**Kick-off: four-wheel, three-axle lunar rover prototype**

Our research customers need a rover that drives in their test sand under Earth gravity and also looks right in an exhibition hall. We will build 2 a year.

**Load and ground**
- Payload is 120 kg, bolted down in at least 30 litres of closed space. It is dense test equipment.
- The rover climbs 30° slopes with that payload and does not tip at 40° of tilt.
- It gets over a 280 mm step.
- All four wheels stay on the ground over 100 mm bumps.
- Speed is at least 50 mm/s on the level.
- The ground is dry, abrasive sand and dust.

**Size and mass**
- The rover weighs 37 kg without payload.
- Chassis and body fit in 1,450 x 1,250 x 700 mm, not counting wings, mast and antenna.
- The complete rover passes a 2.25 m wide door.

**Equipment**
- It has a gold, foil-wrapped look, two solar wings that charge the battery, a camera mast and a dish antenna.
- The customer's camera has an ISO 1222 1/4-20 thread and a hole for a locating pin. Its lens must sit at least 950 mm above ground.
- It drives for one hour on the battery and also charges from the customer's 36 V bench supply.

**Safety**
- A bystander can stop it from either end.
- After a stop or a power failure it holds its place and its posture on the slope.

**Cost**
- Aim for 60,000 euros a rover, parts and outside work included. Two a year will not pay for costly dedicated tooling.

**Who makes it**
- We are a small builder of research equipment with milling, turning, sheet metal, welding, printing and electronics benches. Suppliers nearby do casting, moulding, forming, gear cutting, heat treatment, coating, composites and circuit boards.

The designer's answer:

**What the load asks**

1. **Design weight.** Drives that carry 120 kg will not fit in a 37 kg rover, so I size for 42 kg plus payload: 162 kg, or 1,589 N. On 30° that pulls downhill with 795 N. While a wheel is being lifted, two wheels can carry nearly everything, 795 N each.

**Keeping four wheels down**

2. **Two rockers on one cross pivot.** A rigid frame lifts a wheel on any bump. Arms that level themselves would need force sensing and constant power. I split the chassis into two carriages joined by a free pivot across the rover. Each carries one end wheel, 526 mm from the pivot, and one side wheel, 166 mm to the pivot's other side. A carriage with a single wheel would have nothing to balance it and would fold. A 100 mm bump under an end wheel rocks the carriages about 8° apart. A 12 mm cross pin stops them at 20°.

3. **A lock that closes without power.** To lift a wheel, the pivot must be rigid. Standing on both end wheels, with the arms 45° down, asks 795 N x 0.526 m = 418 N m, so I choose a 450 N m tooth clutch. A clutch that needs current to hold would let the chassis fold in a power failure. This one is held in by magnets and released by its coil.

**Climbing a step**

4. **Four powered arms, 235 mm long.** Each swings from 20° above level, through plumb, to 20° above on the other side; an end wheel may rise above level only on the side away from the box. With the other arms plumb, a wheel lifts 235 x (1 + sin 20°) = 315 mm.

5. **Arm torque.** On the slope a side wheel carries about 540 N and pulls 415 N. At the worst arm angle that asks 209 N m. With 795 N on the wheel it is 260 N m. A size 32 strain wave set of 160:1 gives 216 N m continuous and 300 N m peak at this slow speed. All four arms share one gear set, shaft, motor plate and arm, which saves setups and spares.

6. **Beams between side and end units.** At the bracket's mouth an end wheel bends the beam with 795 x 0.494 = 393 N m, and its pull adds 91. On a 35 x 2 tube (section modulus 1,619 mm³) that is about 300 MPa, and the wheel's place 290 mm to the side adds 795 x 0.290 = 231 N m of twist. Together they make about 325. 6061-T6 yields near 275, so the beam is hardened 42CrMo4, which yields above 650. Fatigue at its bolt holes is still to be worked out. Its late, steep crank clears the payload hold as the carriage rocks.

**Steering without a tower over the wheel**

7. **Steering at the arm's root.** A steering unit at the wheel would tilt with its arm. At the root the axis stays upright and the unit sits inside the body. The price is a wheel 173 mm beside the axis: 415 N x 0.173 m = 72 N m. A 15 N m gearmotor through 18 and 100 teeth gives 83, rated 80. A crossed roller bearing takes the tilting load in 10 mm of height. With 795 N and the rated pull together it would see about 13 kN, over its static 10.6, so the controller limits the pull then. Travel is one turn, so cables pass through the hollow hub without a slip ring.

**Wheels that work in sand**

8. **Drive inside the hub.** A chain down the arm would run in sand. A 50 W gearmotor and a 100:1 strain wave set fit inside the wheel. The downhill end wheel carries about 600 of the 1,376 N that press on the slope, so it needs 600/1,376 x 795 x 0.118 = 41 N m before the sand's drag, against 49 rated. At 28°/s the rim runs 58 mm/s.

9. **Barrel drum.** Two 1 mm titanium halves carry 30 blades that stand 7 mm above the crown. Titanium resists the sand better than aluminium and weighs little more than half of steel. Two 40 x 52 x 7 bearings stand 80 mm apart behind a lip seal.

10. **Cables inside.** Each wheel's cable makes three loose turns round the arm's shaft, which take up the swing. It then runs in a groove down the arm. Silicone closes the groove where it passes the seal.

**Carrying the payload past the thin box**

11. **Rails on the pivot.** The box is 0.8 mm sheet and should not carry 120 kg. Eight M6 points sit in two 25 x 25 x 1.5 tubes that rest on two saddles at the pivot. The longer overhang bends a rail with 147 N x (78 + 208) mm = 42 N m, or about 75 MPa at the saddle's screw holes. The hold is 278 x 638 x 208 mm, 37 litres. Large openings for leads would let dust in from below, so each bulkhead has one closed grommet, which is pierced for them, and eight plugs shut the tray's screw holes.

12. **Dress.** Wings are 0.2 mm skins on a 5 mm core, 680 mm wide, so the door sets their reach. Their ribs lap the end walls, which puts the screws in shear. The mast is a 40 x 1 tube, 512 mm long; with 40 mm less the lens would sit at only 915 mm when the arms are level. The dish is set by hand, which saves motors.

**Stopping and holding**

13. **Brakes and stop loops.** All ten drives have power-off brakes. A wheel's brake holds 0.05 x 11 x 100 = 55 N m, against the 41 asked. Two loops run through a button at each end, and each loop opens one relay for the drives and one for the brakes. The two supplies stay apart, so motors turned by a slope cannot hold a brake open.

**Making, at two a year**
- Mill or turn most load-bearing pieces, mainly from 7075 and 6061. Casting patterns would not pay.
- Laser-cut and fold the 5052 box, with rivets and clinched nuts in place of welds.
- Spin the drum halves, and weld the blades by tabs that also locate them.
- Hob, case-harden and grind the steering gears.
- Form the foil wraps from PET on a simple former.
- Buy motors, strain wave sets, bearings, clutch, sensors, battery, computer, radio and solar strings.

**Assembly and service**
1. Weld the drums. Build the hub drives and arm drives on the bench, with the wheels' cables already wound.
2. Bond and bolt each beam into its bracket and steering housing, then fit bearings, yokes, gears and felt rings.
3. Build the pivot with clutch and saddles.
4. Work outward from the pivot: motor tube, side drive, carriage. Every screw is then reached straight from the open end. Seal the tubes' windows.
5. Fit arms and wheels, plug in, pot the grooves and close the covers.
6. Lower the fitted-out box on the saddles, screw down its rails, plug the holes above the screws, then add the wings with 16 screws from outside.
7. Fit the battery, test the stops, close the hold's seams and the holes for cable ties with silicone, close the hatches and add the dish.

The battery lifts out through the locker's hatch, with the payload in place: six screws hold the hatch and two the battery. Replacing a wheel cable means cutting out the silicone.

**Check against the brief**
- Payload 120 kg in 30 litres: met, with 37 litres and the rails at about 75 of 275 MPa. Grommets and plugs close the hold to dust from below, and silicone closes its seams and the holes for cable ties. A load that fills the hold must average 3.2 kg/l, and its centre may lie at most 500 mm above ground.
- 30° slope: drive torque met at the wheels while all four share the load, before the sand's drag, with 41 of 49 N m. It isn't shown at the side arms: their 209 of 216 N m rests on an estimated 540 N, and the locked pivot can put more on one wheel. Those loads must be worked out before release; above 216 N m the arms need a larger reducer, and above 49 the wheels a stronger drive. Loaded, the rover must crouch there to keep a margin against tipping. Grip and drag in sand are to be tested.
- 40° tilt: missed with payload, until a larger clutch holds the pose. I estimate 30° as it stands and 35.5° crouched. Only the empty, crouched rover passes, at about 46°. Steering far round lowers these limits, so the controller restricts steering on slopes. Beyond 30° it steers straight and crouches on until the arms are level, 80 mm lower, for about 41° (297 mm of stance over 336 of height). That leaves 23 mm of clearance. But facing down 40° on the end wheels alone, the lower one carries 1,217 x (595 + 282)/1,190 = 897 N and can ask 897 x 0.595 = 534 N m of the clutch, over its 450. A loaded tilt test must follow.
- 280 mm step: reach met, at 315 mm. Balance and clearance in the loaded climb are to be tested. With plumb arms the lower beam bolts clear only 353 - 95 = 258 mm, less than the step, so the order of poses must be worked out first. With a side wheel up, the load would balance on two wheels in line, so the controller first turns that carriage's end wheel half round, 2 x 173 = 346 mm out to the lifted side. The leading one does so before it climbs, because it comes round only with its arm plumb. With an end wheel up, the two side wheels would stand in line with the load too, so the controller first swings both side arms 20° from plumb toward that end, 80 mm out, which still leaves 301 mm of reach.
- 100 mm bumps: met below 10° of tilt, with about 8° of 20° used. On steeper ground the pivot stays locked and a wheel can lift, so there it is missed. Does the buyer need it there? It would take self-levelling arms.
- 50 mm/s: met, 58.
- Sand: lip seals at hubs, arms and steering. Rubber seals close the motor tubes' windows round the motors' plugs, and felt rings close the gaps round the steering's cable bushes. It is missed at the clutch's ring, where a narrow gap stays open, and at the motors of end arms and steering, which have no cover of their own. The larger clutch must bring a felt ring. Motor covers have to be worked out against box and hold, with thin skins on the end arms' motors, which pass the box's wall by less than 3 mm. The locker's three open cable grommets let dust onto bare boards; closed ones, pierced like the hold's, must replace them. Life is to be tested.
- 37 kg: missed, about 42.7, and more with the stronger clutch. Reducers, brakes and clutch for the full payload cost the difference. Will the buyer accept that?
- Size: met running straight, at 1,289 x 1,100 x 600 mm. With the end arms level it is 1,426 mm long, and with all arms plumb 669 mm high. With the end arms level and both ends steered about 36° outward it grows to about 1,550 mm and misses by 100. So the controller first lowers the end arms, except on slopes: does the size bind there?
- Door: met, 2,002 mm.
- Gold look, wings, mast and dish: met.
- Lens height: met, 1,121 mm, 1,035 mm crouched and 955 mm with the arms level. This takes the lens 44 mm above the camera's foot; under 39 mm it would miss with the arms level, so the customer must give that size. The mast plate carries the camera's screw and pin.
- One hour: to be tested. The battery's 24 V x 10 Ah = 240 Wh allow an average of 240 W.
- Wing and 36 V charging: each source has its own diode. The bench supply is met, within the regulator's 32 to 48 V. The wings are not: they give 40 V loaded, but unloaded their 80 cells in series reach 80 x 0.6 = 48 V or more, so the regulator must take a higher voltage.
- Stop from either end: met.
- Holding: met at the brakes with all wheels down, the arms' with 0.1 x 51 x 160 = 816 N m against 260, not at the clutch. Facing down 30° on the end wheels alone, the lower wheel asks 972/1,376 x 795 x 0.118 = 66 N m of its brake's 55, so the wheels need stronger brakes. The clutch has only 7% in hand at rest with the arms 45° down. The front wheel's rated pull would add 415 x 0.284 = 118 N m, so the controller lets that wheel pull with only about 110 N while the two end wheels carry everything. This limit also keeps its steering bearing within the static rating. In reverse the rear wheel leads and loads its own bearing the same way, so there it keeps to 110 N too. Standing on both end wheels with their arms level would ask 795 x 0.595 = 473 N m, over its 450, so the controller lifts no side wheel in that pose. Holding while crouched on the slope is to be tested. On its end wheels alone that pose asks 795 x 0.581 = 462 N m even on the level. Facing down 30°, the lower one carries 1,376 x (581 + 240)/1,162 = 972 N and can ask 972 x 0.581 = 565 N m, so the clutch and the screwed joints beside it must grow to 1.5 x 565 = 848 N m. That costs weight and some of the hold's 7 spare litres, because the tray lies only 4 mm above the clutch.
- 60,000 euros: not costed; suppliers' quotes must settle it before release. Shared arm parts, bought drives and no castings or injection moulds serve it.

**It can still fold or tip**

The model that follows has neither the larger clutch, with its joints and felt ring, nor the motor covers, stronger wheel brakes, closed locker grommets and new charge regulator. Its release waits for them all.

design.py (build123d, millimetres) builds the pieces and their assembly, and ends with product, the parts list, where each made piece names the folder of its shop programs. Its other words: bodies: what moves as one, the first standing still; joins: how the copies of a body hold; joints: a tree, each at 0 in the pose drawn; stops: copies that meet at the end of a range; couples: gears, screws, belts and cables; rolls: how it runs on the floor; cables: drawn only; order: each copy with the way it comes from, and how far; show: about six seconds of the product at work; along: threaded on before the wire is fixed; carries: the load of its use; yearly: how many are made in a year; spec: the ratings, loads, sizes and flows of such a product; drives: what moves each axis; tools: tool points with their payload. Part 1 of 5:

FILE: design.py
"""Four-wheel, three-axle lunar rover prototype: rhombic chassis on powered swing arms, with its foil box, wings, mast and dish."""

import math
from types import SimpleNamespace

from build123d import *


# ---------------------------------------------------------------- layout
PIVOT_Z = 284  # height of the carriage pivot and of all four arm axes
ARM_L = 235
WHEEL_R = 118  # over the grousers
WHEEL_W = 140
SIDE_Y = 300  # back of the side brackets
STEER_X, STEER_Y = 360, 173  # steering axes; with the wheels' offset both end wheels run on the centre line
REAR_STEER, REAR_AHEAD = -10, -180
PIVOT_SWING = 20  # each way
ARM_DROP = math.degrees(math.asin((PIVOT_Z - WHEEL_R) / ARM_L))
PLAY = 0.02  # off the radius of a pilot
GRIP = 0.01  # on the radius of a seat that a ring or pin is pressed to
K5 = 0.005  # on the radius of a small ball bearing's journal
SLIP = 0.01  # off the radius of a journal that a bearing's standing ring slides on
LEAD = 0.5  # lead-in chamfer

# ---------------------------------------------------------------- standard parts
PITCH = {3: 0.5, 4: 0.7, 5: 0.8, 6: 1, 8: 1.25}
CLEAR = {3: 3.4, 4: 4.5, 5: 5.5, 6: 6.6, 8: 8.5}
CAP_HEAD = {3: (5.5, 2.5), 4: (7, 3), 5: (8.5, 4), 6: (10, 5)}  # ISO 4762: head, key
BUTTON_HEAD = {3: (5.7, 1.65, 2), 4: (7.6, 2.2, 2.5), 5: (9.5, 2.75, 3), 6: (10.5, 3.3, 4), 6.35: (11.1, 3.35, 4)}  # ISO 7380: head, height, key
EDGE_THREAD = 10  # depth of an M4 in a plate's edge
SINK_D = 6.72  # ISO 10642 M3
CLINCH = {4: (5.4, 7.9, 2)}  # self-clinching nuts: hole, body, its height
CLINCH_HOLE, STANDOFF_HOLE, RIVET_HOLE = CLINCH[4][0], 4.2, 3.1
BACK_BEARING, NOSE_BEARING = (30, 47, 9), (25, 42, 9)  # 61906, 61905
HUB_BEARING, PIVOT_BEARING, STEER_BEARING = (40, 52, 7), (50, 65, 7), (40, 65, 10)  # 61808, 61810, crossed roller
ROLLERS = (26, 3.8 * 0.707)  # radius of the crossed rollers' circle, and half their diagonal
GROMMET, SMALL_GROMMET = (20, 15, 25, 2), (14, 10, 18, 1.8)  # hole, bore, head, its thickness
GROMMET_LIP = 0.8
ARM_SEAL, HUB_SEAL = (30, 42, 5), (45, 52, 4)
ROTOR_WASHER = (4.3, 12, 1.6)  # DIN 7349: thick enough to bridge a wave generator's bore
SPRING_PIN, PIN_DEPTH = (5, 20), 16  # ISO 8752, and its hole in the yoke
# strain wave cup sets 32-160 and 20-100, ordered with a D bore for the gearhead's shaft
ARM_WAVE = dict(od=110, w=14, pcd=100, screw=5, pitch_d=81.3, cup=23.8, boss=52, boss_t=6.5, bore=26, boss_pcd=40, boss_n=8, hub=31.4, stand=6.2)
HUB_WAVE = dict(od=70, w=7.5, pcd=62, screw=3, pitch_d=50.8, cup=21.3, boss=32, boss_t=4, bore=16, boss_pcd=24, boss_n=8, hub=20.9, stand=4.7)
SHIM = 0.1  # diamond-coated, under each cup's boss: it trebles the torque that the boss screws carry
HEAD_PILOT, HEAD_PCD, HEAD_SHAFT, HEAD_NECK = 14, 23, 8, 5  # face of the arms' and wheels' gearheads
D_FLAT = 1  # depth of the flat on the gearheads' shafts
ARM_MOTOR = ((32, 33), (43, 18), (32, 10), (26, 11))  # diameter and length of gearhead, motor, brake and encoder
HUB_MOTOR = ((28, 28), (28, 44), (28, 12), (26, 8))  # gearhead, motor, brake, encoder
STEER_MOTOR = ((42, 42), (32, 36), (32, 10), (26, 14))  # planetary stages, motor, brake, encoder
STEER_HEAD, STEER_PILOT, STEER_PCD, STEER_SHAFT = (42, 42, 46), 22, 34, 10  # the steering gearhead's bevel stage and its face
CABLE_D, PLUG_D, PLUG_NOSE = 5, 12, (9, 5)  # a motor's cable and its keyed push-pull plugs, elbows at the end arms' motors
CABLE_BEND = 3 * CABLE_D
FLAT_PLUG, FLAT_PLUG_IN, FLAT_PLUG_PLAY = (17, 5.6, 9.5), 6, 0.1  # a wheel's motor has a low 2 x 7 plug of 2 mm pitch, sunk in its encoder
LATCH_T, LATCH_Z, LATCH_BARB, PLUG_KEY = 0.7, 1, (0.5, 2, 1.2), 1  # its latches, their barbs' place, reach, width and height, and the corner that keys it
PANEL_HOLE, PANEL_COLLAR, PANEL_DEPTH = 12.2, 1.5, 16  # their M12 panel sockets

# ---------------------------------------------------------------- arm drive: z runs toward the arm from the back of its bracket
BRACKET_T, BRACKET_R, NOSE_R, NOSE_L = 10, 43, 24, 83
BELL_R, BELL_BACK, BELL_WALL, FLANGE_R, PLATE_T, REGISTER = 41.5, -10, 2, 57.5, 4, 3
BACK_BEARING_Z, NOSE_BEARING_Z, ARM_SEAL_Z = BELL_BACK, 67, 77
SHAFT_FLANGE_Z, CUP_Z = -11.5, -17.5  # the flexspline's seat on the shaft
MOUNT_SCREW, MOUNT_PCD = 6, 72
FLOOR_POCKET, FLOOR_POCKET_PCD = (14, 7), 67  # between those screws, from inside the bell
ARM_Z, ARM_T, ARM_W = NOSE_L + 1, 20, 20
SHAFT_END, END_THREAD, HEX, HEX_BLANK = ARM_Z + ARM_T - 0.5, 9.5, 21, 12
SHAFT_BORE, SHAFT_FLOOR, SHAFT_MOUTH = 20, 52, (23, 10)
# the wheel's cable is laid in from the side and passes under bearing and seal ring, in a round-bottomed groove that runs out in the cable's own bends
GROOVE_W, GROOVE_BED, GROOVE_Z, GROOVE_RUNOUT = CABLE_D + 1, 8.5, (70, 78), 60
PROBE_Z, ANGLE_RING = 15, (27, 32, 5)
NOSE_WALL, NOSE_SHOULDER, WAIST_R, WAIST_Z = 21.5, (19, 64), 12.3, (19, 66)  # room for the cable's loose turns
COIL_R, COIL_TURNS, COIL_Z = 17, 3, (26, 41)
NOSE_WINDOW, WINDOW_Z, STOPPER_SQUEEZE = (16, PLUG_D + 1), 19, 0.3  # passes the cable's plug
NOTCH_REACH = 31  # a notch lets bracket and yoke slide over the nose with the cable in place
CABLE_ENTRY = ((23, 0, WINDOW_Z), (-0.7, -0.45, 0.55))  # place and way, with the window on +x
PLATE_PILOT = 25
NOSE_SEAT, NOSE_JOURNAL = NOSE_BEARING[1] / 2 - GRIP, NOSE_BEARING[0] / 2 + K5
BACK_SEAT, BACK_JOURNAL = BACK_BEARING[1] / 2 + PLAY, BACK_BEARING[0] / 2 + K5
SEAL_RING_L = 7.8  # short of the arm, whose screw must not load the balls; bonded while pushed home, the ring takes up their end play
ARM_SEAL_RING = [(NOSE_JOURNAL, 0, 0.3), (ARM_SEAL[0] / 2, 0, 0.8), (ARM_SEAL[0] / 2, SEAL_RING_L, 0.8), (NOSE_JOURNAL, SEAL_RING_L, 0.3)]
SPLINE_Z = CUP_Z - SHIM - ARM_WAVE["cup"]
PLATE_Z = SPLINE_Z - ARM_WAVE["w"]
BACK_Z, MOTOR_Z = PLATE_Z - PLATE_T, PLATE_Z - ARM_WAVE["stand"] - HEAD_NECK
ENCODER_Z = MOTOR_Z - sum(l for _, l in ARM_MOTOR) + ARM_MOTOR[-1][1] / 2
BACK_TOP, NOSE_TOP, RING_Z = BACK_BEARING_Z + BACK_BEARING[2], NOSE_BEARING_Z + NOSE_BEARING[2], PROBE_Z - ANGLE_RING[2] / 2
SPLINE_R, CUP_BOSS, CUP_PILOT, SPLINE_START = ARM_WAVE["od"] / 2, ARM_WAVE["boss"] / 2, ARM_WAVE["bore"] / 2 - PLAY, 15
# each seat is a step above the next, so nothing is pressed further than its own width
ARM_SHAFT = [(0, SHAFT_END), (HEX_BLANK, SHAFT_END, 1), (HEX_BLANK, ARM_Z), (NOSE_JOURNAL - 3 * GRIP, ARM_Z - LEAD), (NOSE_JOURNAL - 3 * GRIP, NOSE_TOP + 0.5), (NOSE_JOURNAL, NOSE_TOP), (NOSE_JOURNAL, WAIST_Z[1]),
             (WAIST_R, WAIST_Z[1]), (WAIST_R, WAIST_Z[0]), (ANGLE_RING[0] / 2 - 2 * PLAY, WAIST_Z[0], LEAD), (ANGLE_RING[0] / 2 - 2 * PLAY, RING_Z), (BACK_JOURNAL - 0.25, RING_Z), (BACK_JOURNAL - 0.25, BACK_TOP + 1.5),
             (BACK_JOURNAL, BACK_TOP + 0.5), (BACK_JOURNAL, BACK_BEARING_Z), (17, BACK_BEARING_Z), (17, SHAFT_FLANGE_Z), (CUP_BOSS, SHAFT_FLANGE_Z, LEAD), (CUP_BOSS, CUP_Z, LEAD), (CUP_PILOT, CUP_Z),
             (CUP_PILOT, CUP_Z - REGISTER, LEAD), (SHAFT_MOUTH[0] / 2, CUP_Z - REGISTER), (SHAFT_MOUTH[0] / 2, SHAFT_MOUTH[1]), (SHAFT_BORE / 2, SHAFT_MOUTH[1] + 3), (SHAFT_BORE / 2, SHAFT_FLOOR), (0, SHAFT_FLOOR)]
MOTOR_PLATE = [(SPLINE_R, PLATE_Z + REGISTER, LEAD), (FLANGE_R, PLATE_Z + REGISTER, LEAD), (FLANGE_R, BACK_Z, LEAD), (PLATE_PILOT - PLAY, BACK_Z), (PLATE_PILOT - PLAY, MOTOR_Z, LEAD), (HEAD_PILOT / 2, MOTOR_Z, LEAD),
               (HEAD_PILOT / 2, MOTOR_Z + 4), (PLATE_PILOT - 2, MOTOR_Z + 4), (PLATE_PILOT - 2, BACK_Z + 2), (BELL_R, BACK_Z + 2), (BELL_R, PLATE_Z), (SPLINE_R, PLATE_Z)]


def arm_drive(**sizes):
    """Adds the turned profile of the housing to a drive's own sizes."""
    d = SimpleNamespace(**sizes)
    d.flange_z = SPLINE_Z + d.flange_t
    d.housing = [(NOSE_SEAT, NOSE_L, LEAD), (NOSE_R - PLAY, NOSE_L, 1), (NOSE_R - PLAY, 0), (BELL_R + BELL_WALL, 0, 1), (BELL_R + BELL_WALL, d.flange_z), (FLANGE_R, d.flange_z, LEAD),
                 (FLANGE_R, SPLINE_Z - REGISTER, LEAD), (SPLINE_R, SPLINE_Z - REGISTER, LEAD), (SPLINE_R, SPLINE_Z), (BELL_R, SPLINE_Z, LEAD), (BELL_R, BELL_BACK), (BACK_SEAT, BELL_BACK, LEAD), (BACK_SEAT, BACK_TOP),
                 (NOSE_WALL, BACK_TOP), (NOSE_WALL, NOSE_SHOULDER[1]), NOSE_SHOULDER, (NOSE_SHOULDER[0], NOSE_BEARING_Z), (NOSE_SEAT, NOSE_BEARING_Z)]
    return d


# side and end drives share gear, shaft and motor plate, and differ in their housings' holes; angles count from +x
SIDE = arm_drive(flange_t=5, mount=(8, 22.5), window=0, probe=45, socket=0)
END = arm_drive(flange_t=7, mount=(6, 0), window=90, probe=30, socket=90)

# ---------------------------------------------------------------- arm
ARM_HUB_R, EYE_R, EYE_SEAT, EYE_BORE, EYE_PCD = 17, 25, 6, 22, 34.5
EYE_SEAT_D, EYE_SINK = HUB_BEARING[0] + 2 * (PLAY - SLIP), (6, 4)
CHANNEL_H = GROOVE_W  # past the cable's bend the groove is this shallow, which keeps the arm stiff in torsion
CHANNEL_BED = ARM_Z + CHANNEL_H - GROOVE_W / 2
CHANNEL_DIP = math.degrees(math.acos(1 - (GROOVE_Z[1] + CABLE_BEND - CHANNEL_BED) / (2 * CABLE_BEND)))
POTTING_X = 32  # silicone fills the groove from under the seal ring to here, under the cover, and keeps sand from both drives
ARM_COVER_T, ARM_COVER_X, ARM_COVER_SCREWS = 1, 26, ((40, 6.5), (195, -6.5))
WASHER_R, WASHER_T = 14, 2

# ---------------------------------------------------------------- wheel: z runs outward from the inner cover's face
WHEEL_GAP = 4
FACE_R, CROWN_R, DRUM_T, DRUM_CORNER, DRUM_MOUTH = 98, 111, 1, 3, 82
COVER_T = 1
GROUSERS, GROUSER_T = 30, 2
TAB_Y, TAB_W, TAB_HOLE = 25, 2, 3  # each blade has a tab in both halves of the drum, which places it and lines them up
RIM_PCD, SPOKE_PCD, SPOKE_W, RIM_ANGLE = 177, 152, 11, 24
GROUSER_ANGLES = [360 * k / GROUSERS - 90 - RIM_ANGLE for k in range(GROUSERS)]
HALF_W = WHEEL_W / 2 - COVER_T
CROWN_ARC = (HALF_W**2 + (CROWN_R - FACE_R) ** 2) / (2 * (CROWN_R - FACE_R))
TAB_R = CROWN_R - CROWN_ARC + math.sqrt(CROWN_ARC**2 - TAB_Y**2)
SPIDER_T, SPIDER_R, SPIDER_PCD, HUB_PCD, HUB_PILOT, BELL_BORE = 5, 46, 84, 64, 28, 37.5
SPIDER_RELIEF = (16, 36, 4.5)  # a ring is milled out under the outer cover: radii and depth
SPIDER_ACCESS_D, SPIDER_ACCESS_START = 6.5, -9  # the spline's screws go in through the spider
HUB_END = WHEEL_W - COVER_T - SPIDER_T
HUB_CUP_Z = HUB_END - 2
HUB_SPLINE_Z = HUB_CUP_Z - SHIM - HUB_WAVE["cup"]
SLEEVE_Z = HUB_SPLINE_Z - HUB_WAVE["w"]
HUB_MOTOR_Z = SLEEVE_Z - HUB_WAVE["stand"] - HEAD_NECK
SLEEVE_END = -WHEEL_GAP - EYE_SEAT
HUB_BEARINGS_Z, HUB_SEAL_Z = (6, 86), 0.8
SLEEVE_BORE, SLEEVE_WAIST, SLEEVE_FLANGE = 14.5, (14, 84.5), BELL_BORE - 1
HUB_SEAT, HUB_JOURNAL = HUB_BEARING[1] / 2 - GRIP, HUB_BEARING[0] / 2 - SLIP  # the turning rings are pressed in; the standing ones slide on, between shoulder and seal ring
HUB = [(HUB_SEAT, 0, LEAD), (HUB_PILOT - PLAY, 0, 0.3), (HUB_PILOT - PLAY, COVER_T), (36, COVER_T, LEAD), (36, 5, LEAD), (27.5, 5), (27.5, 15), (25.8, 15), (25.8, 84), (27.5, 84), (27.5, 93), (BELL_BORE + 1.3, 93, LEAD),
       (BELL_BORE + 1.3, HUB_END - 4.5), (SPIDER_R, HUB_END - 4.5, LEAD), (SPIDER_R, HUB_END, LEAD), (BELL_BORE, HUB_END, LEAD), (BELL_BORE, 95), (HUB_SEAT, 95, LEAD), (HUB_SEAT, 86), (24.5, 86), (24.5, 13), (HUB_SEAT, 13)]
SLEEVE = [(SLEEVE_BORE, SLEEVE_END, LEAD), (HUB_JOURNAL, SLEEVE_END, LEAD), (HUB_JOURNAL, SLEEVE_WAIST[0]), (17, SLEEVE_WAIST[0]), (17, SLEEVE_WAIST[1]), (HUB_JOURNAL, SLEEVE_WAIST[1], LEAD), (HUB_JOURNAL, 93), (21.8, 93),
          (21.8, SLEEVE_Z - 6), (SLEEVE_FLANGE, SLEEVE_Z - 6, LEAD), (SLEEVE_FLANGE, SLEEVE_Z + 2, 0.3), (HUB_WAVE["od"] / 2, SLEEVE_Z + 2, 0.3), (HUB_WAVE["od"] / 2, SLEEVE_Z), (26.5, SLEEVE_Z), (26.5, SLEEVE_Z - 1),
          (16, SLEEVE_Z - 1), (16, HUB_MOTOR_Z + 4), (HEAD_PILOT / 2, HUB_MOTOR_Z + 4), (HEAD_PILOT / 2, HUB_MOTOR_Z, LEAD), (SLEEVE_BORE, HUB_MOTOR_Z)]
HUB_RING_L = 9.6  # bonded against the bearing and 0.4 short of the arm, so the sleeve's screws don't load the balls
HUB_SEAL_RING = [(HUB_JOURNAL + PLAY, 0, 0.3), (HUB_SEAL[0] / 2, 0, LEAD), (HUB_SEAL[0] / 2, HUB_RING_L, LEAD), (HUB_JOURNAL + PLAY, HUB_RING_L, 0.3)]
CAP_T, CAP_LINE = 0.5, [(0, 0.5), (91.5, 0.5), (94.5, 3), (FACE_R, 3)]  # inside of the end wheels' plain caps

# ---------------------------------------------------------------- steering: z is the steering axis, from the arm axis up
STEER_BEARING_Z, STEER_SEAL_Z, STEER_TOP, CASE_BOTTOM, LOBE_BOTTOM, STEER_BOTTOM = 68, 62, 102, 74, 68, 60
CLAMP_Z = STEER_BEARING_Z + STEER_BEARING[2]
STEER_FLOOR = CLAMP_Z - 0.5  # the clamp bears on the split outer ring alone
MODULE, GEAR_TEETH, PINION_TEETH, BACKLASH, GEAR_Z, GEAR_W = 1.25, 100, 18, 0.1, 83, 12
GEAR_TIP, GEAR_RIM, GEAR_WEB_Z, GEAR_HUB_R, GEAR_DISC = MODULE * (GEAR_TEETH / 2 + 1), 57.5, 92, 24, (90, GEAR_Z + GEAR_W)
GEAR_HOLES, GEAR_HOLE_D, GEAR_HOLE_PCD = 6, 32, 81.5
YOKE_W, YOKE_DEPTH, YOKE_FLANGE, YOKE_TOP, YOKE_PCD, YOKE_WINDOW, YOKE_THREAD = 2 * BRACKET_R, 48, 49, STEER_BEARING_Z - HUB_RING_L, 30, 31, 12.5
SPIGOT_D, SPIGOT_TOP = STEER_BEARING[0] - 2 * GRIP, GEAR_DISC[0] - 0.3  # short of the gear, so that the six screws clamp the bearing's inner ring and the seal ring
STEER_BORE, STEER_SHOULDER, CABLE_BUSH = 20, 56, (18, 20 - 2 * PLAY, 60)  # the bush passes a plug beside a cable
BUSH_FELT = (STEER_BORE, 28, 3)  # on the lid, round the bush, against sand
STEER_RING, STEER_PROBE_ANGLE = (40, 48, 3), 180
STEER_MOTOR_ANGLE = 20  # the motor lies askew, to pass the hold as the carriage rocks
PINION_AT, PINION_ANGLE, PINION_TEETH_Z = MODULE * (GEAR_TEETH + PINION_TEETH) / 2, 62, (GEAR_Z - 1, GEAR_Z + GEAR_W + 1)
PINION_BORE = STEER_SHAFT + 0.1  # a D, broached before hardening
PINION_BEARING, PINION_RELIEF = (15, 28, 7), 23  # 61902: it shares the teeth's push with the gearhead's own bearings
PINION_Z, PINION_JOURNAL, PINION_SHOULDER = STEER_FLOOR - PINION_BEARING[2], PINION_BEARING[0] / 2 + K5, 9.3
CASE_R, CASE_BORE, LOBE_R, LOBE_BORE, CASE_BOSS = 67, 65, 19, 16, 42
CLAMP_T, CLAMP_R, CLAMP_BORE, CLAMP_PCD, CLAMP_THREAD = 8, 43, 28.5, 74, 9
LID_T, LID_PCD, LID_ANGLES, LUG_R, LID_LOBE = 3, 138, (32, 95, 150, 205, 260, 320), 5, 22
SOCKET_Z, SOCKET_W, SOCKET_FLOOR, SOCKET_MOUTH, SOCKET_BOLT = 81, 42, 70, 110, 92
GEAR_BLANK = [(STEER_BEARING[0] / 2 + GRIP, CLAMP_Z, LEAD), (GEAR_HUB_R, CLAMP_Z, 0.3), (GEAR_HUB_R, GEAR_WEB_Z), (GEAR_RIM, GEAR_WEB_Z), (GEAR_RIM, GEAR_Z), (GEAR_TIP, GEAR_Z), (GEAR_TIP, GEAR_Z + GEAR_W),
              (STEER_BORE / 2 + 0.2, GEAR_DISC[1], LEAD), (STEER_BORE / 2 + 0.2, GEAR_DISC[0]), (STEER_BEARING[0] / 2 + GRIP, GEAR_DISC[0])]
PINION_BLANK = [(STEER_SHAFT / 2 - D_FLAT, PINION_Z), (PINION_JOURNAL, PINION_Z, LEAD), (PINION_JOURNAL, STEER_FLOOR), (PINION_SHOULDER, STEER_FLOOR), (PINION_SHOULDER, PINION_TEETH_Z[0]),
                (MODULE * (PINION_TEETH / 2 + 1), PINION_TEETH_Z[0]), (MODULE * (PINION_TEETH / 2 + 1), PINION_TEETH_Z[1]), (STEER_SHAFT / 2 - D_FLAT, PINION_TEETH_Z[1])]

# ---------------------------------------------------------------- carriages and pivot
NECK_T, NECK_TOP = 6, -25  # the bracket is this much thicker between its lowest screws and the beam
BRACKET_W, FOOT_W, FOOT_Y, FOOT_Z, FOOT_FLOOR, FOOT_BACK, FOOT_BOLT = 64, 40, -65, -10, 14, 18, -16  # the beam's socket under the side drive
BEAM_D, BEAM_WALL, BEAM_R, BEAM_BEND, BEAM_START, BOND = 35, 2, 60, 75, 120, 0.05  # the crank comes late and steep, to pass the hold as the carriage rocks
BEAM_RUN = STEER_X - SOCKET_FLOOR + FOOT_FLOOR
BEAM_IN, BEAM_UP = SIDE_Y + FOOT_Z - STEER_Y, SOCKET_Z - FOOT_Y
BEAM_OFFSET, BEAM_ROLL = math.hypot(BEAM_IN, BEAM_UP), math.degrees(math.atan2(BEAM_IN, BEAM_UP))
BEAM_SLOPE = (BEAM_OFFSET - 2 * BEAM_R * (1 - math.cos(math.radians(BEAM_BEND)))) / math.sin(math.radians(BEAM_BEND))
BEAM_END = BEAM_RUN - BEAM_START - 2 * BEAM_R * math.sin(math.radians(BEAM_BEND)) - BEAM_SLOPE * math.cos(math.radians(BEAM_BEND))
BEAM_BOLTS = ((FOOT_FLOOR - FOOT_BOLT, 0), (BEAM_RUN - SOCKET_BOLT + SOCKET_FLOOR, BEAM_OFFSET))
JOINT_Y, JOINT_R, JOINT_PCD, JOINT_PILOT, JOINT_T, JOINT_THREAD = 90, 46, 80, 35, 7, 10  # M6 flange joints on each side of the pivot
SADDLE_T, SADDLE_HALF, SADDLE_TIP, SADDLE_WINDOW = 8, 98, 14, (64, 14, 24)
HOUSING_Z = (-JOINT_Y + SADDLE_T, 38)
PIVOT_BEARINGS_Z, STOP_Z, STOP_D, STOP_L, STOP_WALL = (-80, 29), -22, 12, 75, (30.5, 38)
STOP_HOLE_D, STOP_BAND, TAPE_T = STOP_D - 4 * GRIP, 25, 0.5  # tape round the band keeps sand from the pin's windows
STOP_SEAT, STOP_WINDOW = STOP_D + 0.2, (27, 15)  # each window ends in two round seats, drilled along the pin as it stands at the stop, so that the pin beds through the whole wall
PIVOT_WALL_R, PIVOT_RING, PIVOT_PROBE_Z = 33.5, (50 + 2 * PLAY, 55, 5), -52  # the pivot's own angle sensor
CLUTCH_R, CLUTCH_BORE, CLUTCH_Z, CLUTCH_END = 57, 28, HOUSING_Z[1] + SADDLE_T, 80
FIELD_L, CLUTCH_STROKE, CLUTCH_RING_T, SHROUD_T, GUIDE_D = 19, 1.5, 8, 1.5, 10
FACE_TEETH, FACE_TOOTH_H, FACE_MESH, FACE_FLANK, FACE_TOOTH_R, POLE_GAP = 288, 1.3, 1.2, 20, (50, 54.5), 0.2  # count, height, depth of mesh, flank angle, radii
TERMINAL_BOX = (12, 20, 15)  # holds the coil's terminals and the switch that reports the armature home
ARMATURE_Z = CLUTCH_Z + FIELD_L + 2 * FACE_TOOTH_H - FACE_MESH
ARMATURE_T = CLUTCH_END - CLUTCH_RING_T - CLUTCH_STROKE - ARMATURE_Z
TUBE_R, TUBE_BORE, TUBE_Z = 33.5, 32, (BACK_Z, JOINT_Y - SIDE_Y)  # as wide as the joint's screws allow, for stiffness
TUBE_WINDOW, TUBE_ACCESS_D = (16, 28), 11  # for the motor's plug, and for the joint's screws and their key
MOTOR_TUBE = [(PLATE_PILOT, TUBE_Z[0], LEAD), (FLANGE_R, TUBE_Z[0], LEAD), (FLANGE_R, TUBE_Z[0] - JOINT_T, LEAD), (TUBE_R, TUBE_Z[0] - JOINT_T), (TUBE_R, TUBE_Z[1] + JOINT_T), (JOINT_R, TUBE_Z[1] + JOINT_T, LEAD),
              (JOINT_R, TUBE_Z[1], LEAD), (JOINT_PILOT - PLAY, TUBE_Z[1]), (JOINT_PILOT - PLAY, TUBE_Z[1] - 2, LEAD), (TUBE_BORE, TUBE_Z[1] - 2, LEAD), (TUBE_BORE, TUBE_Z[0] - 4), (PLATE_PILOT, TUBE_Z[0] - 4)]
PIVOT_SEAT, PIVOT_BORE, CLIP_GROOVE = PIVOT_BEARING[1] / 2 - GRIP, 21.5, (PIVOT_BEARINGS_Z[0] - 2.15, PIVOT_BEARINGS_Z[0])  # DIN 471 50 x 2
PIVOT_SHOULDERS = (PIVOT_BEARINGS_Z[0] + PIVOT_BEARING[2], PIVOT_BEARINGS_Z[1])
PIVOT_HOUSING = [(PIVOT_SEAT, HOUSING_Z[0] - 3, LEAD), (JOINT_PILOT - PLAY, HOUSING_Z[0] - 3, LEAD), (JOINT_PILOT - PLAY, HOUSING_Z[0]), (JOINT_R, HOUSING_Z[0], LEAD), (JOINT_R, HOUSING_Z[0] + JOINT_THREAD, LEAD),
                 (PIVOT_WALL_R, HOUSING_Z[0] + JOINT_THREAD), (PIVOT_WALL_R, STOP_Z - STOP_BAND / 2), (STOP_WALL[1], STOP_Z - STOP_BAND / 2), (STOP_WALL[1], STOP_Z + STOP_BAND / 2), (PIVOT_WALL_R, STOP_Z + STOP_BAND / 2),
                 (PIVOT_WALL_R, HOUSING_Z[1] - JOINT_THREAD), (JOINT_R, HOUSING_Z[1] - JOINT_THREAD, LEAD), (JOINT_R, HOUSING_Z[1], LEAD), (JOINT_PILOT - PLAY, HOUSING_Z[1]), (JOINT_PILOT - PLAY, HOUSING_Z[1] + 3, LEAD),
                 (PIVOT_SEAT, HOUSING_Z[1] + 3, LEAD), (PIVOT_SEAT, PIVOT_SHOULDERS[1]), (STOP_WALL[0], PIVOT_SHOULDERS[1]), (STOP_WALL[0], PIVOT_SHOULDERS[0]), (PIVOT_SEAT, PIVOT_SHOULDERS[0])]
PIVOT_SHAFT = [(PIVOT_BORE, -86, LEAD), (25, -86, LEAD), (25, CLIP_GROOVE[0]), (23.5, CLIP_GROOVE[0]), (23.5, CLIP_GROOVE[1]), (25, CLIP_GROOVE[1]), (25, PIVOT_SHOULDERS[1] + PIVOT_BEARING[2]),
               (27, PIVOT_SHOULDERS[1] + PIVOT_BEARING[2]), (27, CLUTCH_END - 4), (CLUTCH_BORE - PLAY, CLUTCH_END - 4, LEAD), (CLUTCH_BORE - PLAY, CLUTCH_END), (JOINT_R, CLUTCH_END, LEAD), (JOINT_R, JOINT_Y, LEAD),
               (JOINT_PILOT, JOINT_Y, LEAD), (JOINT_PILOT, JOINT_Y - 3), (PIVOT_BORE, JOINT_Y - 3, LEAD)]

# ---------------------------------------------------------------- box
BOX_L, BOX_W, BOX_BOTTOM, BOX_TOP, DECK_Z = 920, 640, 232, 600, 555
WALL_T, DECK_T, TRAY_T, LOCKER_T, HATCH_T, STIFFENER_T, RIM_W, LAP = 0.8, 0.8, 0.8, 1, 0.6, 1, 10, 20
HEM_W, HEM_X = 8, (80, 270)  # it ends where the end arm's motor passes the wall
INSIDE_X, INSIDE_Y = BOX_L / 2 - WALL_T, BOX_W / 2 - WALL_T
NOTCH_R, WINDOW_R = NOSE_R + 3, 20
ARCH_W, ARCH_Z, ARCH_R = 570, 400, 40  # room for the end wheels to rise
WALL_WINDOWS = [((-301, 344), (262, 164)), ((301, 374), (262, 224)), ((-100, 293), (110, 62)), ((100, 293), (110, 62)), ((0, 425), (224, 122))]  # middle and size; the wraps cover them
END_WINDOWS = [((-175, 444), (230, 48)), ((175, 444), (230, 48))]  # under the end wraps; the rear wall is whole where it shuts the locker
HOLD_LEAD = (180, 500)  # in each bulkhead, beside the locker: a closed grommet for the payload's leads
CORNER_X, CORNER_RIVETS = BOX_L / 2 - 11, (250, 320, 390, 460, 520, 582)
DECK_RIVET_Z, DECK_RIVETS_X, DECK_RIVETS_Y = DECK_Z - 12, (-400, -280, -160, 0, 160, 280, 400), (-210, -70, 70, 210)
TRAY_Z, TRAY_HALF, TRAY_END, TRAY_TAB, TRAY_RIVETS = 345, 140, INSIDE_Y, (348, 532), (365, 425, 515)  # tray, bulkheads and side walls make the payload's hold, 37 litres
TAB_X, FLOOR_RIVETS, FLOOR_RIVET_Z = TRAY_HALF + 11, (-275, -165, -55, 55, 165, 275), TRAY_Z + 12
HATCH, HATCH_OPENING, HATCH_SCREWS = (326, 616), (272, 600), (-270, 0, 270)
RAIL, RAIL_WALL, RAIL_L, RAIL_X, RAIL_SCREWS, RAIL_ACCESS_D = 25, 1.5, 530, 85, 11, 8  # two square tubes under the tray take the payload to the saddles
RAIL_Z, PAYLOAD_Y = TRAY_Z - RAIL, (-250, -120, 120, 250)  # the payload is bolted to eight rivet nuts through tray and rails
TRAY_PLUG = (RAIL_ACCESS_D, 10.6, 1.2, TRAY_T + RAIL_WALL)  # hole, head, its thickness and both sheets; it lies lower than the rivet nuts' heads
PAYLOAD_Z = 500  # the highest place for its centre of mass; a load that fills the hold has it at 450
RIVET_NUT = dict(hole=9, head=(13, 1.5), bulge=(12.2, 1.5), neck=(7.2, 4.7), length=11.2)  # M6, as set
STIFFENER, STIFFENER_X, STIFFENER_RIVETS = (286, 110, 30), 15, (266, 84)  # channels under the deck that carry mast and antenna, and their middle beside these
STIFFENER_WINDOWS = [((-88, 0), (44, 60)), ((104, 0), (76, 60))]
LOCKER_Z, LOCKER_Y, LOCKER_TAB = 440, -40, (464, 530)  # floor and inner wall of the locker in the far rear corner, which shuts the electrics in
LOCKER_RIM = 6  # the inner wall's upper fold is narrow, so that the boards and a driver pass it
LOCKER_X, LOCKER_RIVET_Z = -(INSIDE_X + TRAY_HALF) / 2, LOCKER_Z + 12
LOCKER_RIVETS_X, LOCKER_RIVETS_Y, LOCKER_TAB_RIVETS = (-400, -300, -200), (0, 135, 270), (475, 518)  # the twin wall and bulkhead take cable ties in these holes
LOCKER_HATCH, LOCKER_OPENING, LOCKER_SCREWS, LOCKER_HATCH_AT = (286, 346), (250, 326), (270, 140), (-310, 141)
WING_LEAD_Z, WEB_HOLE_X, FLOOR_HOLE_X = 520, -260, -224  # cable ways
WEB_SOCKETS, WEB_SOCKET_Z = {"end arm": -388, "end wheel": -352}, 495  # the rear end unit's cables plug into the locker's wall
FLOOR_SOCKETS = [(0, "steering"), (0, "side arm"), (0, "side wheel"), *[(1, c) for c in ("steering", "end arm", "end wheel", "side wheel", "side arm")], "clutch"]  # carriage and channel, in a row in its floor
FLOOR_SOCKET_AT, FLOOR_SOCKET_PITCH = (-442, 184), 24
STOP_AT, SWITCH_AT, STOP_HOLE, SWITCH_HOLE, SWITCH_DEPTH = (100, 508), (160, 508), 16.2, 12.2, 28  # a stop button stands out of each end wall
CHARGER_AT = (40, 508)  # the charging socket in the rear wall
SADDLES_Y = (HOUSING_Z[0] - SADDLE_T, HOUSING_Z[1])
FOIL_T, FOIL_RISE, FOIL_EDGE = 0.3, 2.5, 4  # the wrinkled film is formed PET
SIDE_WRAP, END_WRAP = (BOX_L, 265), (BOX_W - 10, 85)
SIDE_CREASES = [(-410, 230, -432, 65, 34, 6), (-265, 235, -425, 25, 24, 6), (-235, 235, -290, 70, 22, 5), (-210, 240, -215, 25, 24, 6), (-185, 185, -155, 20, 24, 5), (-150, 240, -118, 25, 22, 6),
                (-120, 225, -75, 25, 22, 6), (-88, 215, -48, 45, 20, 5), (-58, 215, -10, 88, 22, 6), (-20, 180, 30, 85, 16, 4), (5, 205, 65, 68, 20, 5), (135, 230, 135, 68, 16, 3),
                (45, 54, 200, 48, 18, 6), (175, 38, 205, 14, 12, 4), (210, 130, 222, 25, 20, 4), (248, 140, 275, 25, 20, 5), (285, 140, 315, 30, 20, 5), (323, 155, 358, 25, 22, 5),
                (370, 170, 387, 15, 20, 6), (-310, 135, -375, 20, 20, 4), (-260, 100, -243, 15, 18, 4), (-305, 85, -292, 15, 16, 3), (418, 200, 425, 35, 16, 3),
                (-385, 240, -402, 135, 18, 4), (45, 28, 170, 20, 12, 3), (-435, 14, -40, 14, 8, 2), (215, 14, 435, 14, 8, 2),
                *[(s * 445, 250, s * 445, 14, 10, 3) for s in (-1, 1)]]  # from, to, width, height; the last four are the seams where the film is turned in
END_CREASES = [(x, 72, x * 1.08, 13, 22, 5) for x in range(-240, 241, 60)]

# ---------------------------------------------------------------- equipment in the locker: middle, size, screw spacing, turn
BATTERY, BATTERY_LUG = ((-329, 251), (180, 100, 70), (194, 0), 0), (14, 40, 3)  # it lifts out through the locker's hatch when its two screws are out
COMPUTER = ((-178, 247), (130, 60, 35), (100, 0), 90)
RADIO = ((-218, 147), (60, 50, 20), (40, 0), 0)
TILT_SENSOR = ((-166, 147), (50, 40, 20), (34, 0), 90)
SERVO_BOARD, SERVO_GAP = ((-352, 67), (200, 96, 1.6), (192, 88), 0), 6  # the middle of the pair
POWER_BOARD = ((-198, 43), (150, 90, 1.6), (142, 82), -90)
STANDOFF_H = 8
CHANNELS, CHANNEL_PITCH = ("steering", "end arm", "end wheel", "side wheel", "side arm"), 36
SERVO_PORTS = {**{name: (CHANNEL_PITCH * (k - 2), -19) for k, name in enumerate(CHANNELS)}, "power": (-76, 39), "bus": (76, 40), "brakes": (-94, -28)}
POWER_PORTS = {"battery": (-55, -36), "main switch": (-33, -36), "rear servos": (66, -26), "front servos": (66, -4),
               "rear stop": (-58, 38), "front stop": (-43, 38), "near wing": (-29, 38), "far wing": (-19, 38), "charge": (-9, 38), "charger": (1, 38),
               "rear brakes": (10.5, 38), "front brakes": (20, 38), "clutch": (30, 38), "computer": (46, 38)}
FUSES, FUSE_PEG = {"battery": (-45, -24), "rear servos": (47, -26), "front servos": (47, -4)}, 2.4
SOCKET_PITCH, SOCKET_DEPTH = 18, 5

# ---------------------------------------------------------------- wings, mast and antenna
# All ten motors belong to the chassis: mast and post stand fixed, the dish is set by hand on its trunnion, and the feed radiates from the dish's floor, with no strut to a focus
WING_W, WING_Z, WING_DROOP, SKIN_T, CORE_T = 680, 564, 1, 0.2, 5
COLUMNS, ROWS, COLUMN_GAP, ROW_GAP, CELL_T = 10, 8, 8, 5, 0.6
WING_T, WING_CORNER, TRIM_T, TRIM_LIP = 2 * SKIN_T + CORE_T, 4, 1, 3.5  # a rounded trim closes the three free edges and clasps both skins
WING_LEAD, WING_BUSH = (2 * BOX_L / COLUMNS, -24), (4, 5, WING_T)
# a rib lies in the plane of an end wall and laps it, so that its screws take the wing's moment in shear
RIB_L, RIB_H, RIB_KNEE, RIB_TIP, RIB_T, RIB_LAP, RIB_TOP, RIB_LIP, RIB_LIP_START = 360, 76, 150, 16, 1, 95, 20, 10, 12
RIB_SCREWS, RIB_TAPE = ((15, 85), (497, 526)), (12, TRIM_T)  # from the side wall, and above ground; the tape is as thick as the trim's lip
MAST_X, MAST_D, MAST_WALL, MAST_TOP = 295, 40, 1, 518
MAST_DRUM_R, MAST_DRUM_H, MAST_DRUM_T, MAST_DRUM_CORNER = 64, 105, 1, 4.5
MAST_FOOT_T, MAST_SQUARE, MAST_BORE, MAST_COLLAR, MAST_WINDOW = 6, 80, 12, 22.5, (28, 84)
MAST_PLATE, MAST_PLUG = (134, 100, 4), 18
TRIPOD_D, TRIPOD_L, TRIPOD_AT, CAMERA_PIN_AT, CAMERA_PIN = 6.35, 9.5, (28, 0), (42, 0), (4, 8)  # 1/4-20 tripod screw and its pin 14 ahead, ISO 1222
PLUG_R, PLUG_BORE = MAST_D / 2 - MAST_WALL - 0.1, 10
CAMERA, SCREEN_T, SCREEN_CREASE = (100, 60, 74), 6, 28
MAST_FOOT = [(MAST_BORE, 0, LEAD), (MAST_DRUM_R - MAST_DRUM_T - BOND, 0, LEAD), (MAST_DRUM_R - MAST_DRUM_T - BOND, MAST_FOOT_T, LEAD), (MAST_COLLAR, MAST_FOOT_T), (MAST_COLLAR, 50, LEAD), (MAST_D / 2 + BOND, 50, LEAD),
             (MAST_D / 2 + BOND, MAST_FOOT_T), (MAST_BORE, MAST_FOOT_T, LEAD)]
POST_AT, POST_R, POST_WALL, POST_TOP, POST_PCD, POST_TOP_PCD, POST_BORE = (-298, -100), 31, 1.5, 115, 74, 44, 16
DISC_R, DISC_Z, DISC_TOP, DISC_T, COAX_HOLE, COAX_HOLE_D = 71, 90, 117, 3, (0, 11), 8
UPRIGHT, UPRIGHT_SCREWS, GUSSET, GUSSET_SCREWS, TRUNNION_Z = (120, 122, 8), 90, (58, 81, 12), (15, 45), 100
UPRIGHT_POCKET, UPRIGHT_POCKET_AT = (42, 98, 6.5), (34, 67)  # two, on the dish's side
DISH_R, DISH_DEPTH, DISH_FLAT, DISH_T, DISH_TILT, DISH_DOWN, DISH_OUT, DISH_ARM_T = 132, 16, 22, 0.8, 45, 46, 140, 3
DISH_ARC = ((DISH_R - DISH_FLAT) ** 2 + DISH_DEPTH**2) / (2 * DISH_DEPTH)
POST = [(POST_R - POST_WALL, 0, LEAD), (42, 0, LEAD), (42, 5, LEAD), (POST_R - PLAY, 5), (POST_R - PLAY, POST_TOP, LEAD), (POST_BORE, POST_TOP, LEAD), (POST_BORE, POST_TOP - 6), (POST_R - POST_WALL, POST_TOP - 6)]
DISC = [(0, DISC_TOP), (DISC_R, DISC_TOP, 1), (DISC_R, DISC_Z, LEAD), (DISC_R - POST_WALL, DISC_Z, LEAD), (DISC_R - POST_WALL, DISC_TOP - DISC_T), (POST_R, DISC_TOP - DISC_T, LEAD), (POST_R, POST_TOP), (0, POST_TOP)]

# ---------------------------------------------------------------- folds of the sheet pieces: middle of the edge where the flat ends, way out, way that it folds, leg, length
X, Y, Z = Vector(1, 0, 0), Vector(0, 1, 0), Vector(0, 0, 1)
WALL_H = BOX_TOP - BOX_BOTTOM
LIP_Z, TAB_H = DECK_Z - DECK_T, TRAY_TAB[1] - TRAY_TAB[0]
SIDE_WALL_FOLDS = [((0, BOX_TOP - 2 * WALL_T, 0), Y, Z, RIM_W, BOX_L), *[((s * sum(HEM_X) / 2, BOX_BOTTOM + 2 * WALL_T, 0), -Y, Z, HEM_W, HEM_X[1] - HEM_X[0]) for s in (1, -1)]]
END_WALL_FOLDS = [((0, BOX_TOP - 2 * WALL_T, 0), Y, Z, RIM_W, BOX_W - 2 * RIM_W - 2), *[((s * (INSIDE_Y - 2 * WALL_T), BOX_BOTTOM + WALL_H / 2, 0), X * s, Z, LAP, WALL_H - 8) for s in (1, -1)]]
DECK_FOLDS = [*[((0, s * (INSIDE_Y - 2 * DECK_T), 0), Y * s, -Z, LAP, BOX_L - 2 * LAP - 6) for s in (1, -1)], *[((s * (INSIDE_X - 2 * DECK_T), 0, 0), X * s, -Z, LAP, BOX_W - 20) for s in (1, -1)]]
STIFFENER_FOLDS = [((STIFFENER_X, s * (STIFFENER[1] / 2 - 2 * STIFFENER_T), 0), Y * s, -Z, STIFFENER[2], STIFFENER[0]) for s in (1, -1)]
TRAY_FOLDS = [((s * (TRAY_HALF - WALL_T - 2 * TRAY_T), 0, 0), X * s, Z, LAP, 2 * TRAY_END) for s in (1, -1)]
BULKHEAD_FOLDS = [*[((s * (INSIDE_Y - 2 * WALL_T), sum(TRAY_TAB) / 2, 0), X * s, Z, LAP + 3, TAB_H) for s in (1, -1)], ((0, LIP_Z - 2 * WALL_T, 0), Y, Z, LAP + 3, 2 * INSIDE_Y - 6 * DECK_T)]
LOCKER_L, LOCKER_W, LOCKER_H = INSIDE_X - TRAY_HALF, INSIDE_Y - LOCKER_Y, LIP_Z - LOCKER_Z
LOCKER_FLAT, LOCKER_LIP = LOCKER_L - 4 * LOCKER_T, LOCKER_L - 2 * (LAP + 5)  # the lips stop short of the laps of end wall and bulkhead
LOCKER_FOLDS = [*[((s * LOCKER_FLAT / 2, 0, sum(LOCKER_TAB) / 2 - LOCKER_Z), X * s, Y, LAP, LOCKER_TAB[1] - LOCKER_TAB[0]) for s in (1, -1)], ((0, 0, LOCKER_H - 2 * LOCKER_T), Z, Y, LOCKER_RIM, LOCKER_LIP),
                ((0, LOCKER_W - 2 * LOCKER_T, 0), Y, Z, LAP, LOCKER_LIP), *[((s * LOCKER_FLAT / 2, LOCKER_W / 2, 0), X * s, Z, LAP, LOCKER_W - 6 * LOCKER_T) for s in (1, -1)],
                ((0, 2 * LOCKER_T, 0), -Y, Z, LOCKER_H - 2 * LOCKER_T, LOCKER_FLAT)]
RIB_SLOPE = Vector(math.cos(math.radians(WING_DROOP)), -math.sin(math.radians(WING_DROOP)), 0)
RIB_UP = Z.cross(RIB_SLOPE)
RIB_ROOT, RIB_END = (RIB_SLOPE * along - RIB_UP * (RIB_TAPE[1] + 2 * RIB_T) for along in (4 * RIB_T, RIB_L))
RIB_BELLY = [Vector(RIB_LIP_START, 2 * RIB_T - RIB_H), Vector(RIB_KNEE, 2 * RIB_T - RIB_H), RIB_END - RIB_UP * (RIB_TIP - 4 * RIB_T)]
RIB_FOLDS = [*[(tuple((a + b) / 2 + Z * RIB_T), (b - a).normalized().cross(Z), -Z, RIB_LIP, (b - a).length - 8 * RIB_T) for a, b in zip(RIB_BELLY, RIB_BELLY[1:])],
             (tuple((RIB_ROOT + RIB_END) / 2 + Z * RIB_T), RIB_UP, -Z, RIB_TOP, (RIB_END - RIB_ROOT).length)]
DISH_ARM_FOLDS = [((-DISH_DOWN, 2 * DISH_ARM_T - DISH_OUT, 0), -Y, Z, DISH_ARM_T + DISH_T + DISH_DEPTH + 14, 50)]

ON, UNDER = (Align.CENTER, Align.CENTER, Align.MIN), (Align.CENTER, Align.CENTER, Align.MAX)
FLIP = Rot(180, 0, 0)


# ================================================================ features
def circle_of(pcd, count, start=0):
    """Points of a bolt circle."""
    return [(pcd / 2 * math.cos(a), pcd / 2 * math.sin(a)) for a in (math.radians(start + 360 * k / count) for k in range(count))]


def grid_of(unit):
    """The screws of a unit in the locker, about its middle."""
    dx, dy = unit[2]
    return sorted({(s * dx / 2, e * dy / 2) for s in (-1, 1) for e in (-1, 1)})


def frame_of(unit, z):
    return Pos(*unit[0], z) * Rot(0, 0, unit[3])


def sockets_of(unit):
    return {COMPUTER: 7, TILT_SENSOR: 1}.get(unit, 2)


def flat_points(frames, points):
    """Where points of each frame lie, seen from above."""
    return [tuple((frame * Pos(x, y)).position)[:2] for frame in frames for x, y in points]


def on_face(points, z, down=False):
    """Places on a face at height z that looks up, or down."""
    return [Location((x, y, z), (180 * down, 0, 0)) for x, y in points]


def facing(point, way):
    """A place whose z looks that way."""
    return Plane(point, z_dir=way).location


def corners(profile):
    """A turned profile of (r, z) or (r, z, chamfer), with its chamfers as points."""
    points = []
    for before, (r, z, *size), after in zip(profile[-1:] + profile, profile, profile[1:] + profile):
        ways = [Vector(p[0] - r, p[1] - z).normalized() * size[0] for p in (before, after)] if size else [Vector()]
        points += [(r + w.X, z + w.Y) for w in ways]
    return points


def half_section(profile):
    with BuildSketch(Plane.XZ) as sketch:
        with BuildLine():
            Polyline(*corners(profile), close=True)
        make_face()
    return sketch.sketch


def drill(places, d, depth):
    with Locations(*places):
        Cylinder(d / 2, depth, align=UNDER, mode=Mode.SUBTRACT)


def tap_blind(places, d, depth):
    """Thread to depth, drilled three pitches further."""
    drill(places, d, depth)
    drill(places, d - PITCH[d], depth + 3 * PITCH[d])

def countersink(places, depth):
    drill(places, CLEAR[3], depth)
    with Locations(*places):
        Cone(CLEAR[3] / 2, SINK_D / 2, (SINK_D - CLEAR[3]) / 2, align=UNDER, mode=Mode.SUBTRACT)


def lead_in(places, d):
    with Locations(*places):
        Cone(d / 2, d / 2 + LEAD, LEAD, align=UNDER, mode=Mode.SUBTRACT)


def cut_windows(windows):
    for middle, size in windows:
        with Locations(middle):
            RectangleRounded(*size, WINDOW_R, mode=Mode.SUBTRACT)


def fold_section(at, out, up, leg, t):
    """A square bend of inside radius t, with its leg."""
    with BuildSketch(Plane(at, x_dir=out, z_dir=out.cross(up))) as sketch:
        with BuildLine():
            RadiusArc((0, 0), (2 * t, 2 * t), -2 * t)
            Polyline((2 * t, 2 * t), (2 * t, leg), (t, leg), (t, 2 * t))
            RadiusArc((t, 2 * t), (0, t), t)
            Line((0, t), (0, 0))
        make_face()
    return sketch.sketch


def fold(folds, t):
    for at, out, up, leg, length in folds:
        extrude(fold_section(at, out, up, leg, t), amount=length / 2, both=True)


def tooth_gaps(teeth, z):
    """The gaps of an involute spur gear, 20 degrees, with a tooth on +x."""
    pitch = MODULE * teeth / 2
    base, root, tip = pitch * math.cos(math.radians(20)), pitch - 1.25 * MODULE, pitch + 1.3 * MODULE
    involute = lambda r: math.tan(a := math.acos(min(1, base / r))) - a
    flank = lambda r, s: (r * math.cos(a := math.pi / teeth + s * ((math.pi * MODULE / 2 + BACKLASH) / (2 * pitch) + involute(r) - involute(pitch))), r * math.sin(a))
    low = max(base, root)
    with BuildSketch() as gap:
        with BuildLine():
            for s in (1, -1):
                ThreePointArc(flank(low, s), flank((low + tip) / 2, s), flank(tip, s))
                if low > root:
                    Line(flank(root, s), flank(low, s))
            Line(flank(root, 1), flank(root, -1))
            Line(flank(tip, 1), flank(tip, -1))
        make_face()
    with BuildSketch(Plane.XY.offset(z)) as gaps:
        with PolarLocations(0, teeth):
            add(gap.sketch)
    return gaps.sketch


# ================================================================ hole patterns
for drive in (SIDE, END):
    drive.mount_bolts = circle_of(MOUNT_PCD, *drive.mount)
    drive.pockets = circle_of(FLOOR_POCKET_PCD, drive.mount[0], drive.mount[1] + 180 / drive.mount[0])
    drive.probe_way = Vector(*circle_of(2, 1, drive.probe)[0])
    drive.probe_port = facing(drive.probe_way * NOSE_R + Z * PROBE_Z, drive.probe_way)
SPLINE_BOLTS, CUP_BOLTS = circle_of(ARM_WAVE["pcd"], 12, SPLINE_START), circle_of(ARM_WAVE["boss_pcd"], ARM_WAVE["boss_n"])
NECK_BOLTS = [(x, y) for x, y in SIDE.mount_bolts if y < NECK_TOP]
HEAD_BOLTS, STEER_HEAD_BOLTS = circle_of(HEAD_PCD, 4, 45), circle_of(STEER_PCD, 6)
HUB_SPLINE_BOLTS, HUB_CUP_BOLTS = circle_of(HUB_WAVE["pcd"], 12), circle_of(HUB_WAVE["boss_pcd"], HUB_WAVE["boss_n"])
EYE_BOLTS = circle_of(EYE_PCD, 10, 180)[1:]  # the cable's channel takes the tenth place
HUB_BOLTS, SPIDER_BOLTS, SPIDER_ACCESS = circle_of(HUB_PCD, 6), circle_of(SPIDER_PCD, 6, 30), circle_of(HUB_WAVE["pcd"], 12, SPIDER_ACCESS_START)
RIM_BOLTS, SPOKE_BOLTS = circle_of(RIM_PCD, 6), circle_of(SPOKE_PCD, 6, 30)
TAB_HOLES = [Rot(0, 0, a) * facing((TAB_R + 1, 0, HALF_W - TAB_Y), X) for a in GROUSER_ANGLES]
YOKE_BOLTS, YOKE_PINS, CLAMP_BOLTS, GEAR_WINDOWS = circle_of(YOKE_PCD, 6, 30), circle_of(YOKE_PCD, 2), circle_of(CLAMP_PCD, 8, 22.5), circle_of(GEAR_HOLE_PCD, GEAR_HOLES)
LID_BOLTS = [circle_of(LID_PCD, 1, a)[0] for a in LID_ANGLES]
PINION_XY, STEER_PROBE_XY = circle_of(2 * PINION_AT, 1, PINION_ANGLE)[0], circle_of(sum(STEER_RING[:2]) / 2, 1, STEER_PROBE_ANGLE)[0]
STEER_MOTOR_BOLTS = [(PINION_XY[0] + x, PINION_XY[1] + y) for x, y in circle_of(STEER_PCD, len(STEER_HEAD_BOLTS), STEER_MOTOR_ANGLE)]
JOINT_BOLTS, CLUTCH_GUIDES, TUBE_HOLES = circle_of(JOINT_PCD, 6), circle_of(JOINT_PCD, 6, 30), circle_of(JOINT_PCD, 12)
MAST_BOLTS, POST_BOLTS, DISC_BOLTS = circle_of(MAST_SQUARE * math.sqrt(2), 4, 45), circle_of(POST_PCD, 4, 45), circle_of(POST_TOP_PCD, 4, 45)
MAST_WINDOWS = circle_of(MAST_WINDOW[1], len(MAST_BOLTS))
UPRIGHT_BOLTS = [(s * UPRIGHT_SCREWS / 2, -UPRIGHT[2] / 2) for s in (-1, 1)]
DECK_HOLES = [POST_AT, (MAST_X, 0)]
STIFFENERS = [Pos(*DECK_HOLES[0]) * Rot(0, 0, 180), Pos(*DECK_HOLES[1])]
STIFFENER_HOLES = [(STIFFENER_X + s * STIFFENER_RIVETS[0] / 2, e * STIFFENER_RIVETS[1] / 2) for s in (-1, 1) for e in (-1, 1)]
TOP_RIVET_POINTS = flat_points(STIFFENERS, STIFFENER_HOLES)
HATCH_BOLTS = [(s * TAB_X, y) for s in (-1, 1) for y in HATCH_SCREWS]
LOCKER_HATCH_BOLTS = [(s * LOCKER_SCREWS[0] / 2, k * LOCKER_SCREWS[1]) for s in (-1, 1) for k in (-1, 0, 1)]
LOCKER_NUTS = flat_points([Pos(*LOCKER_HATCH_AT)], LOCKER_HATCH_BOLTS)
RAILS = [Pos(s * RAIL_X, 0, RAIL_Z) for s in (-1, 1)]
RAIL_BOLTS, RAIL_NUTS = [(s * RAIL_SCREWS / 2, y + SADDLE_T / 2) for y in SADDLES_Y for s in (-1, 1)], [(0, y) for y in PAYLOAD_Y]
SADDLE_BOLTS, PAYLOAD_BOLTS = flat_points(RAILS, RAIL_BOLTS), flat_points(RAILS, RAIL_NUTS)
LOCKER, BOARD_Z = Pos(LOCKER_X, LOCKER_Y, LOCKER_Z), LOCKER_Z + STANDOFF_H
FLOOR_HOLES, FLOOR_GROMMET = [(FLOOR_SOCKET_AT[0] + k * FLOOR_SOCKET_PITCH, FLOOR_SOCKET_AT[1]) for k in range(len(FLOOR_SOCKETS))], (FLOOR_HOLE_X, FLOOR_SOCKET_AT[1])
WEB_PORTS, WEB_GROMMET = [facing((x, LOCKER_Y, WEB_SOCKET_Z), -Y) for x in WEB_SOCKETS.values()], facing((WEB_HOLE_X, LOCKER_Y, WEB_SOCKET_Z), -Y)
UNIT_BOLTS = [p for unit in (COMPUTER, RADIO, TILT_SENSOR) for p in flat_points([frame_of(unit, 0)], grid_of(unit))]
BATTERY_BOLTS = flat_points([frame_of(BATTERY, 0)], grid_of(BATTERY))
SERVO_HOLES = grid_of(SERVO_BOARD) + [(0, s * SERVO_BOARD[2][1] / 2) for s in (-1, 1)]
SERVO_BOARDS = [frame_of(SERVO_BOARD, BOARD_Z) * Rot(0, 0, a) * Pos(0, -(SERVO_BOARD[1][1] + SERVO_GAP) / 2) for a in (0, 180)]
POWER_FRAME = frame_of(POWER_BOARD, BOARD_Z)
BOARD_BOLTS = flat_points(SERVO_BOARDS, SERVO_HOLES) + flat_points([POWER_FRAME], grid_of(POWER_BOARD))
LOCKER_END_POINTS = [*[(y, LOCKER_RIVET_Z) for y in LOCKER_RIVETS_Y], *[(LOCKER_Y + LAP / 2 + LOCKER_T, z) for z in LOCKER_TAB_RIVETS]]
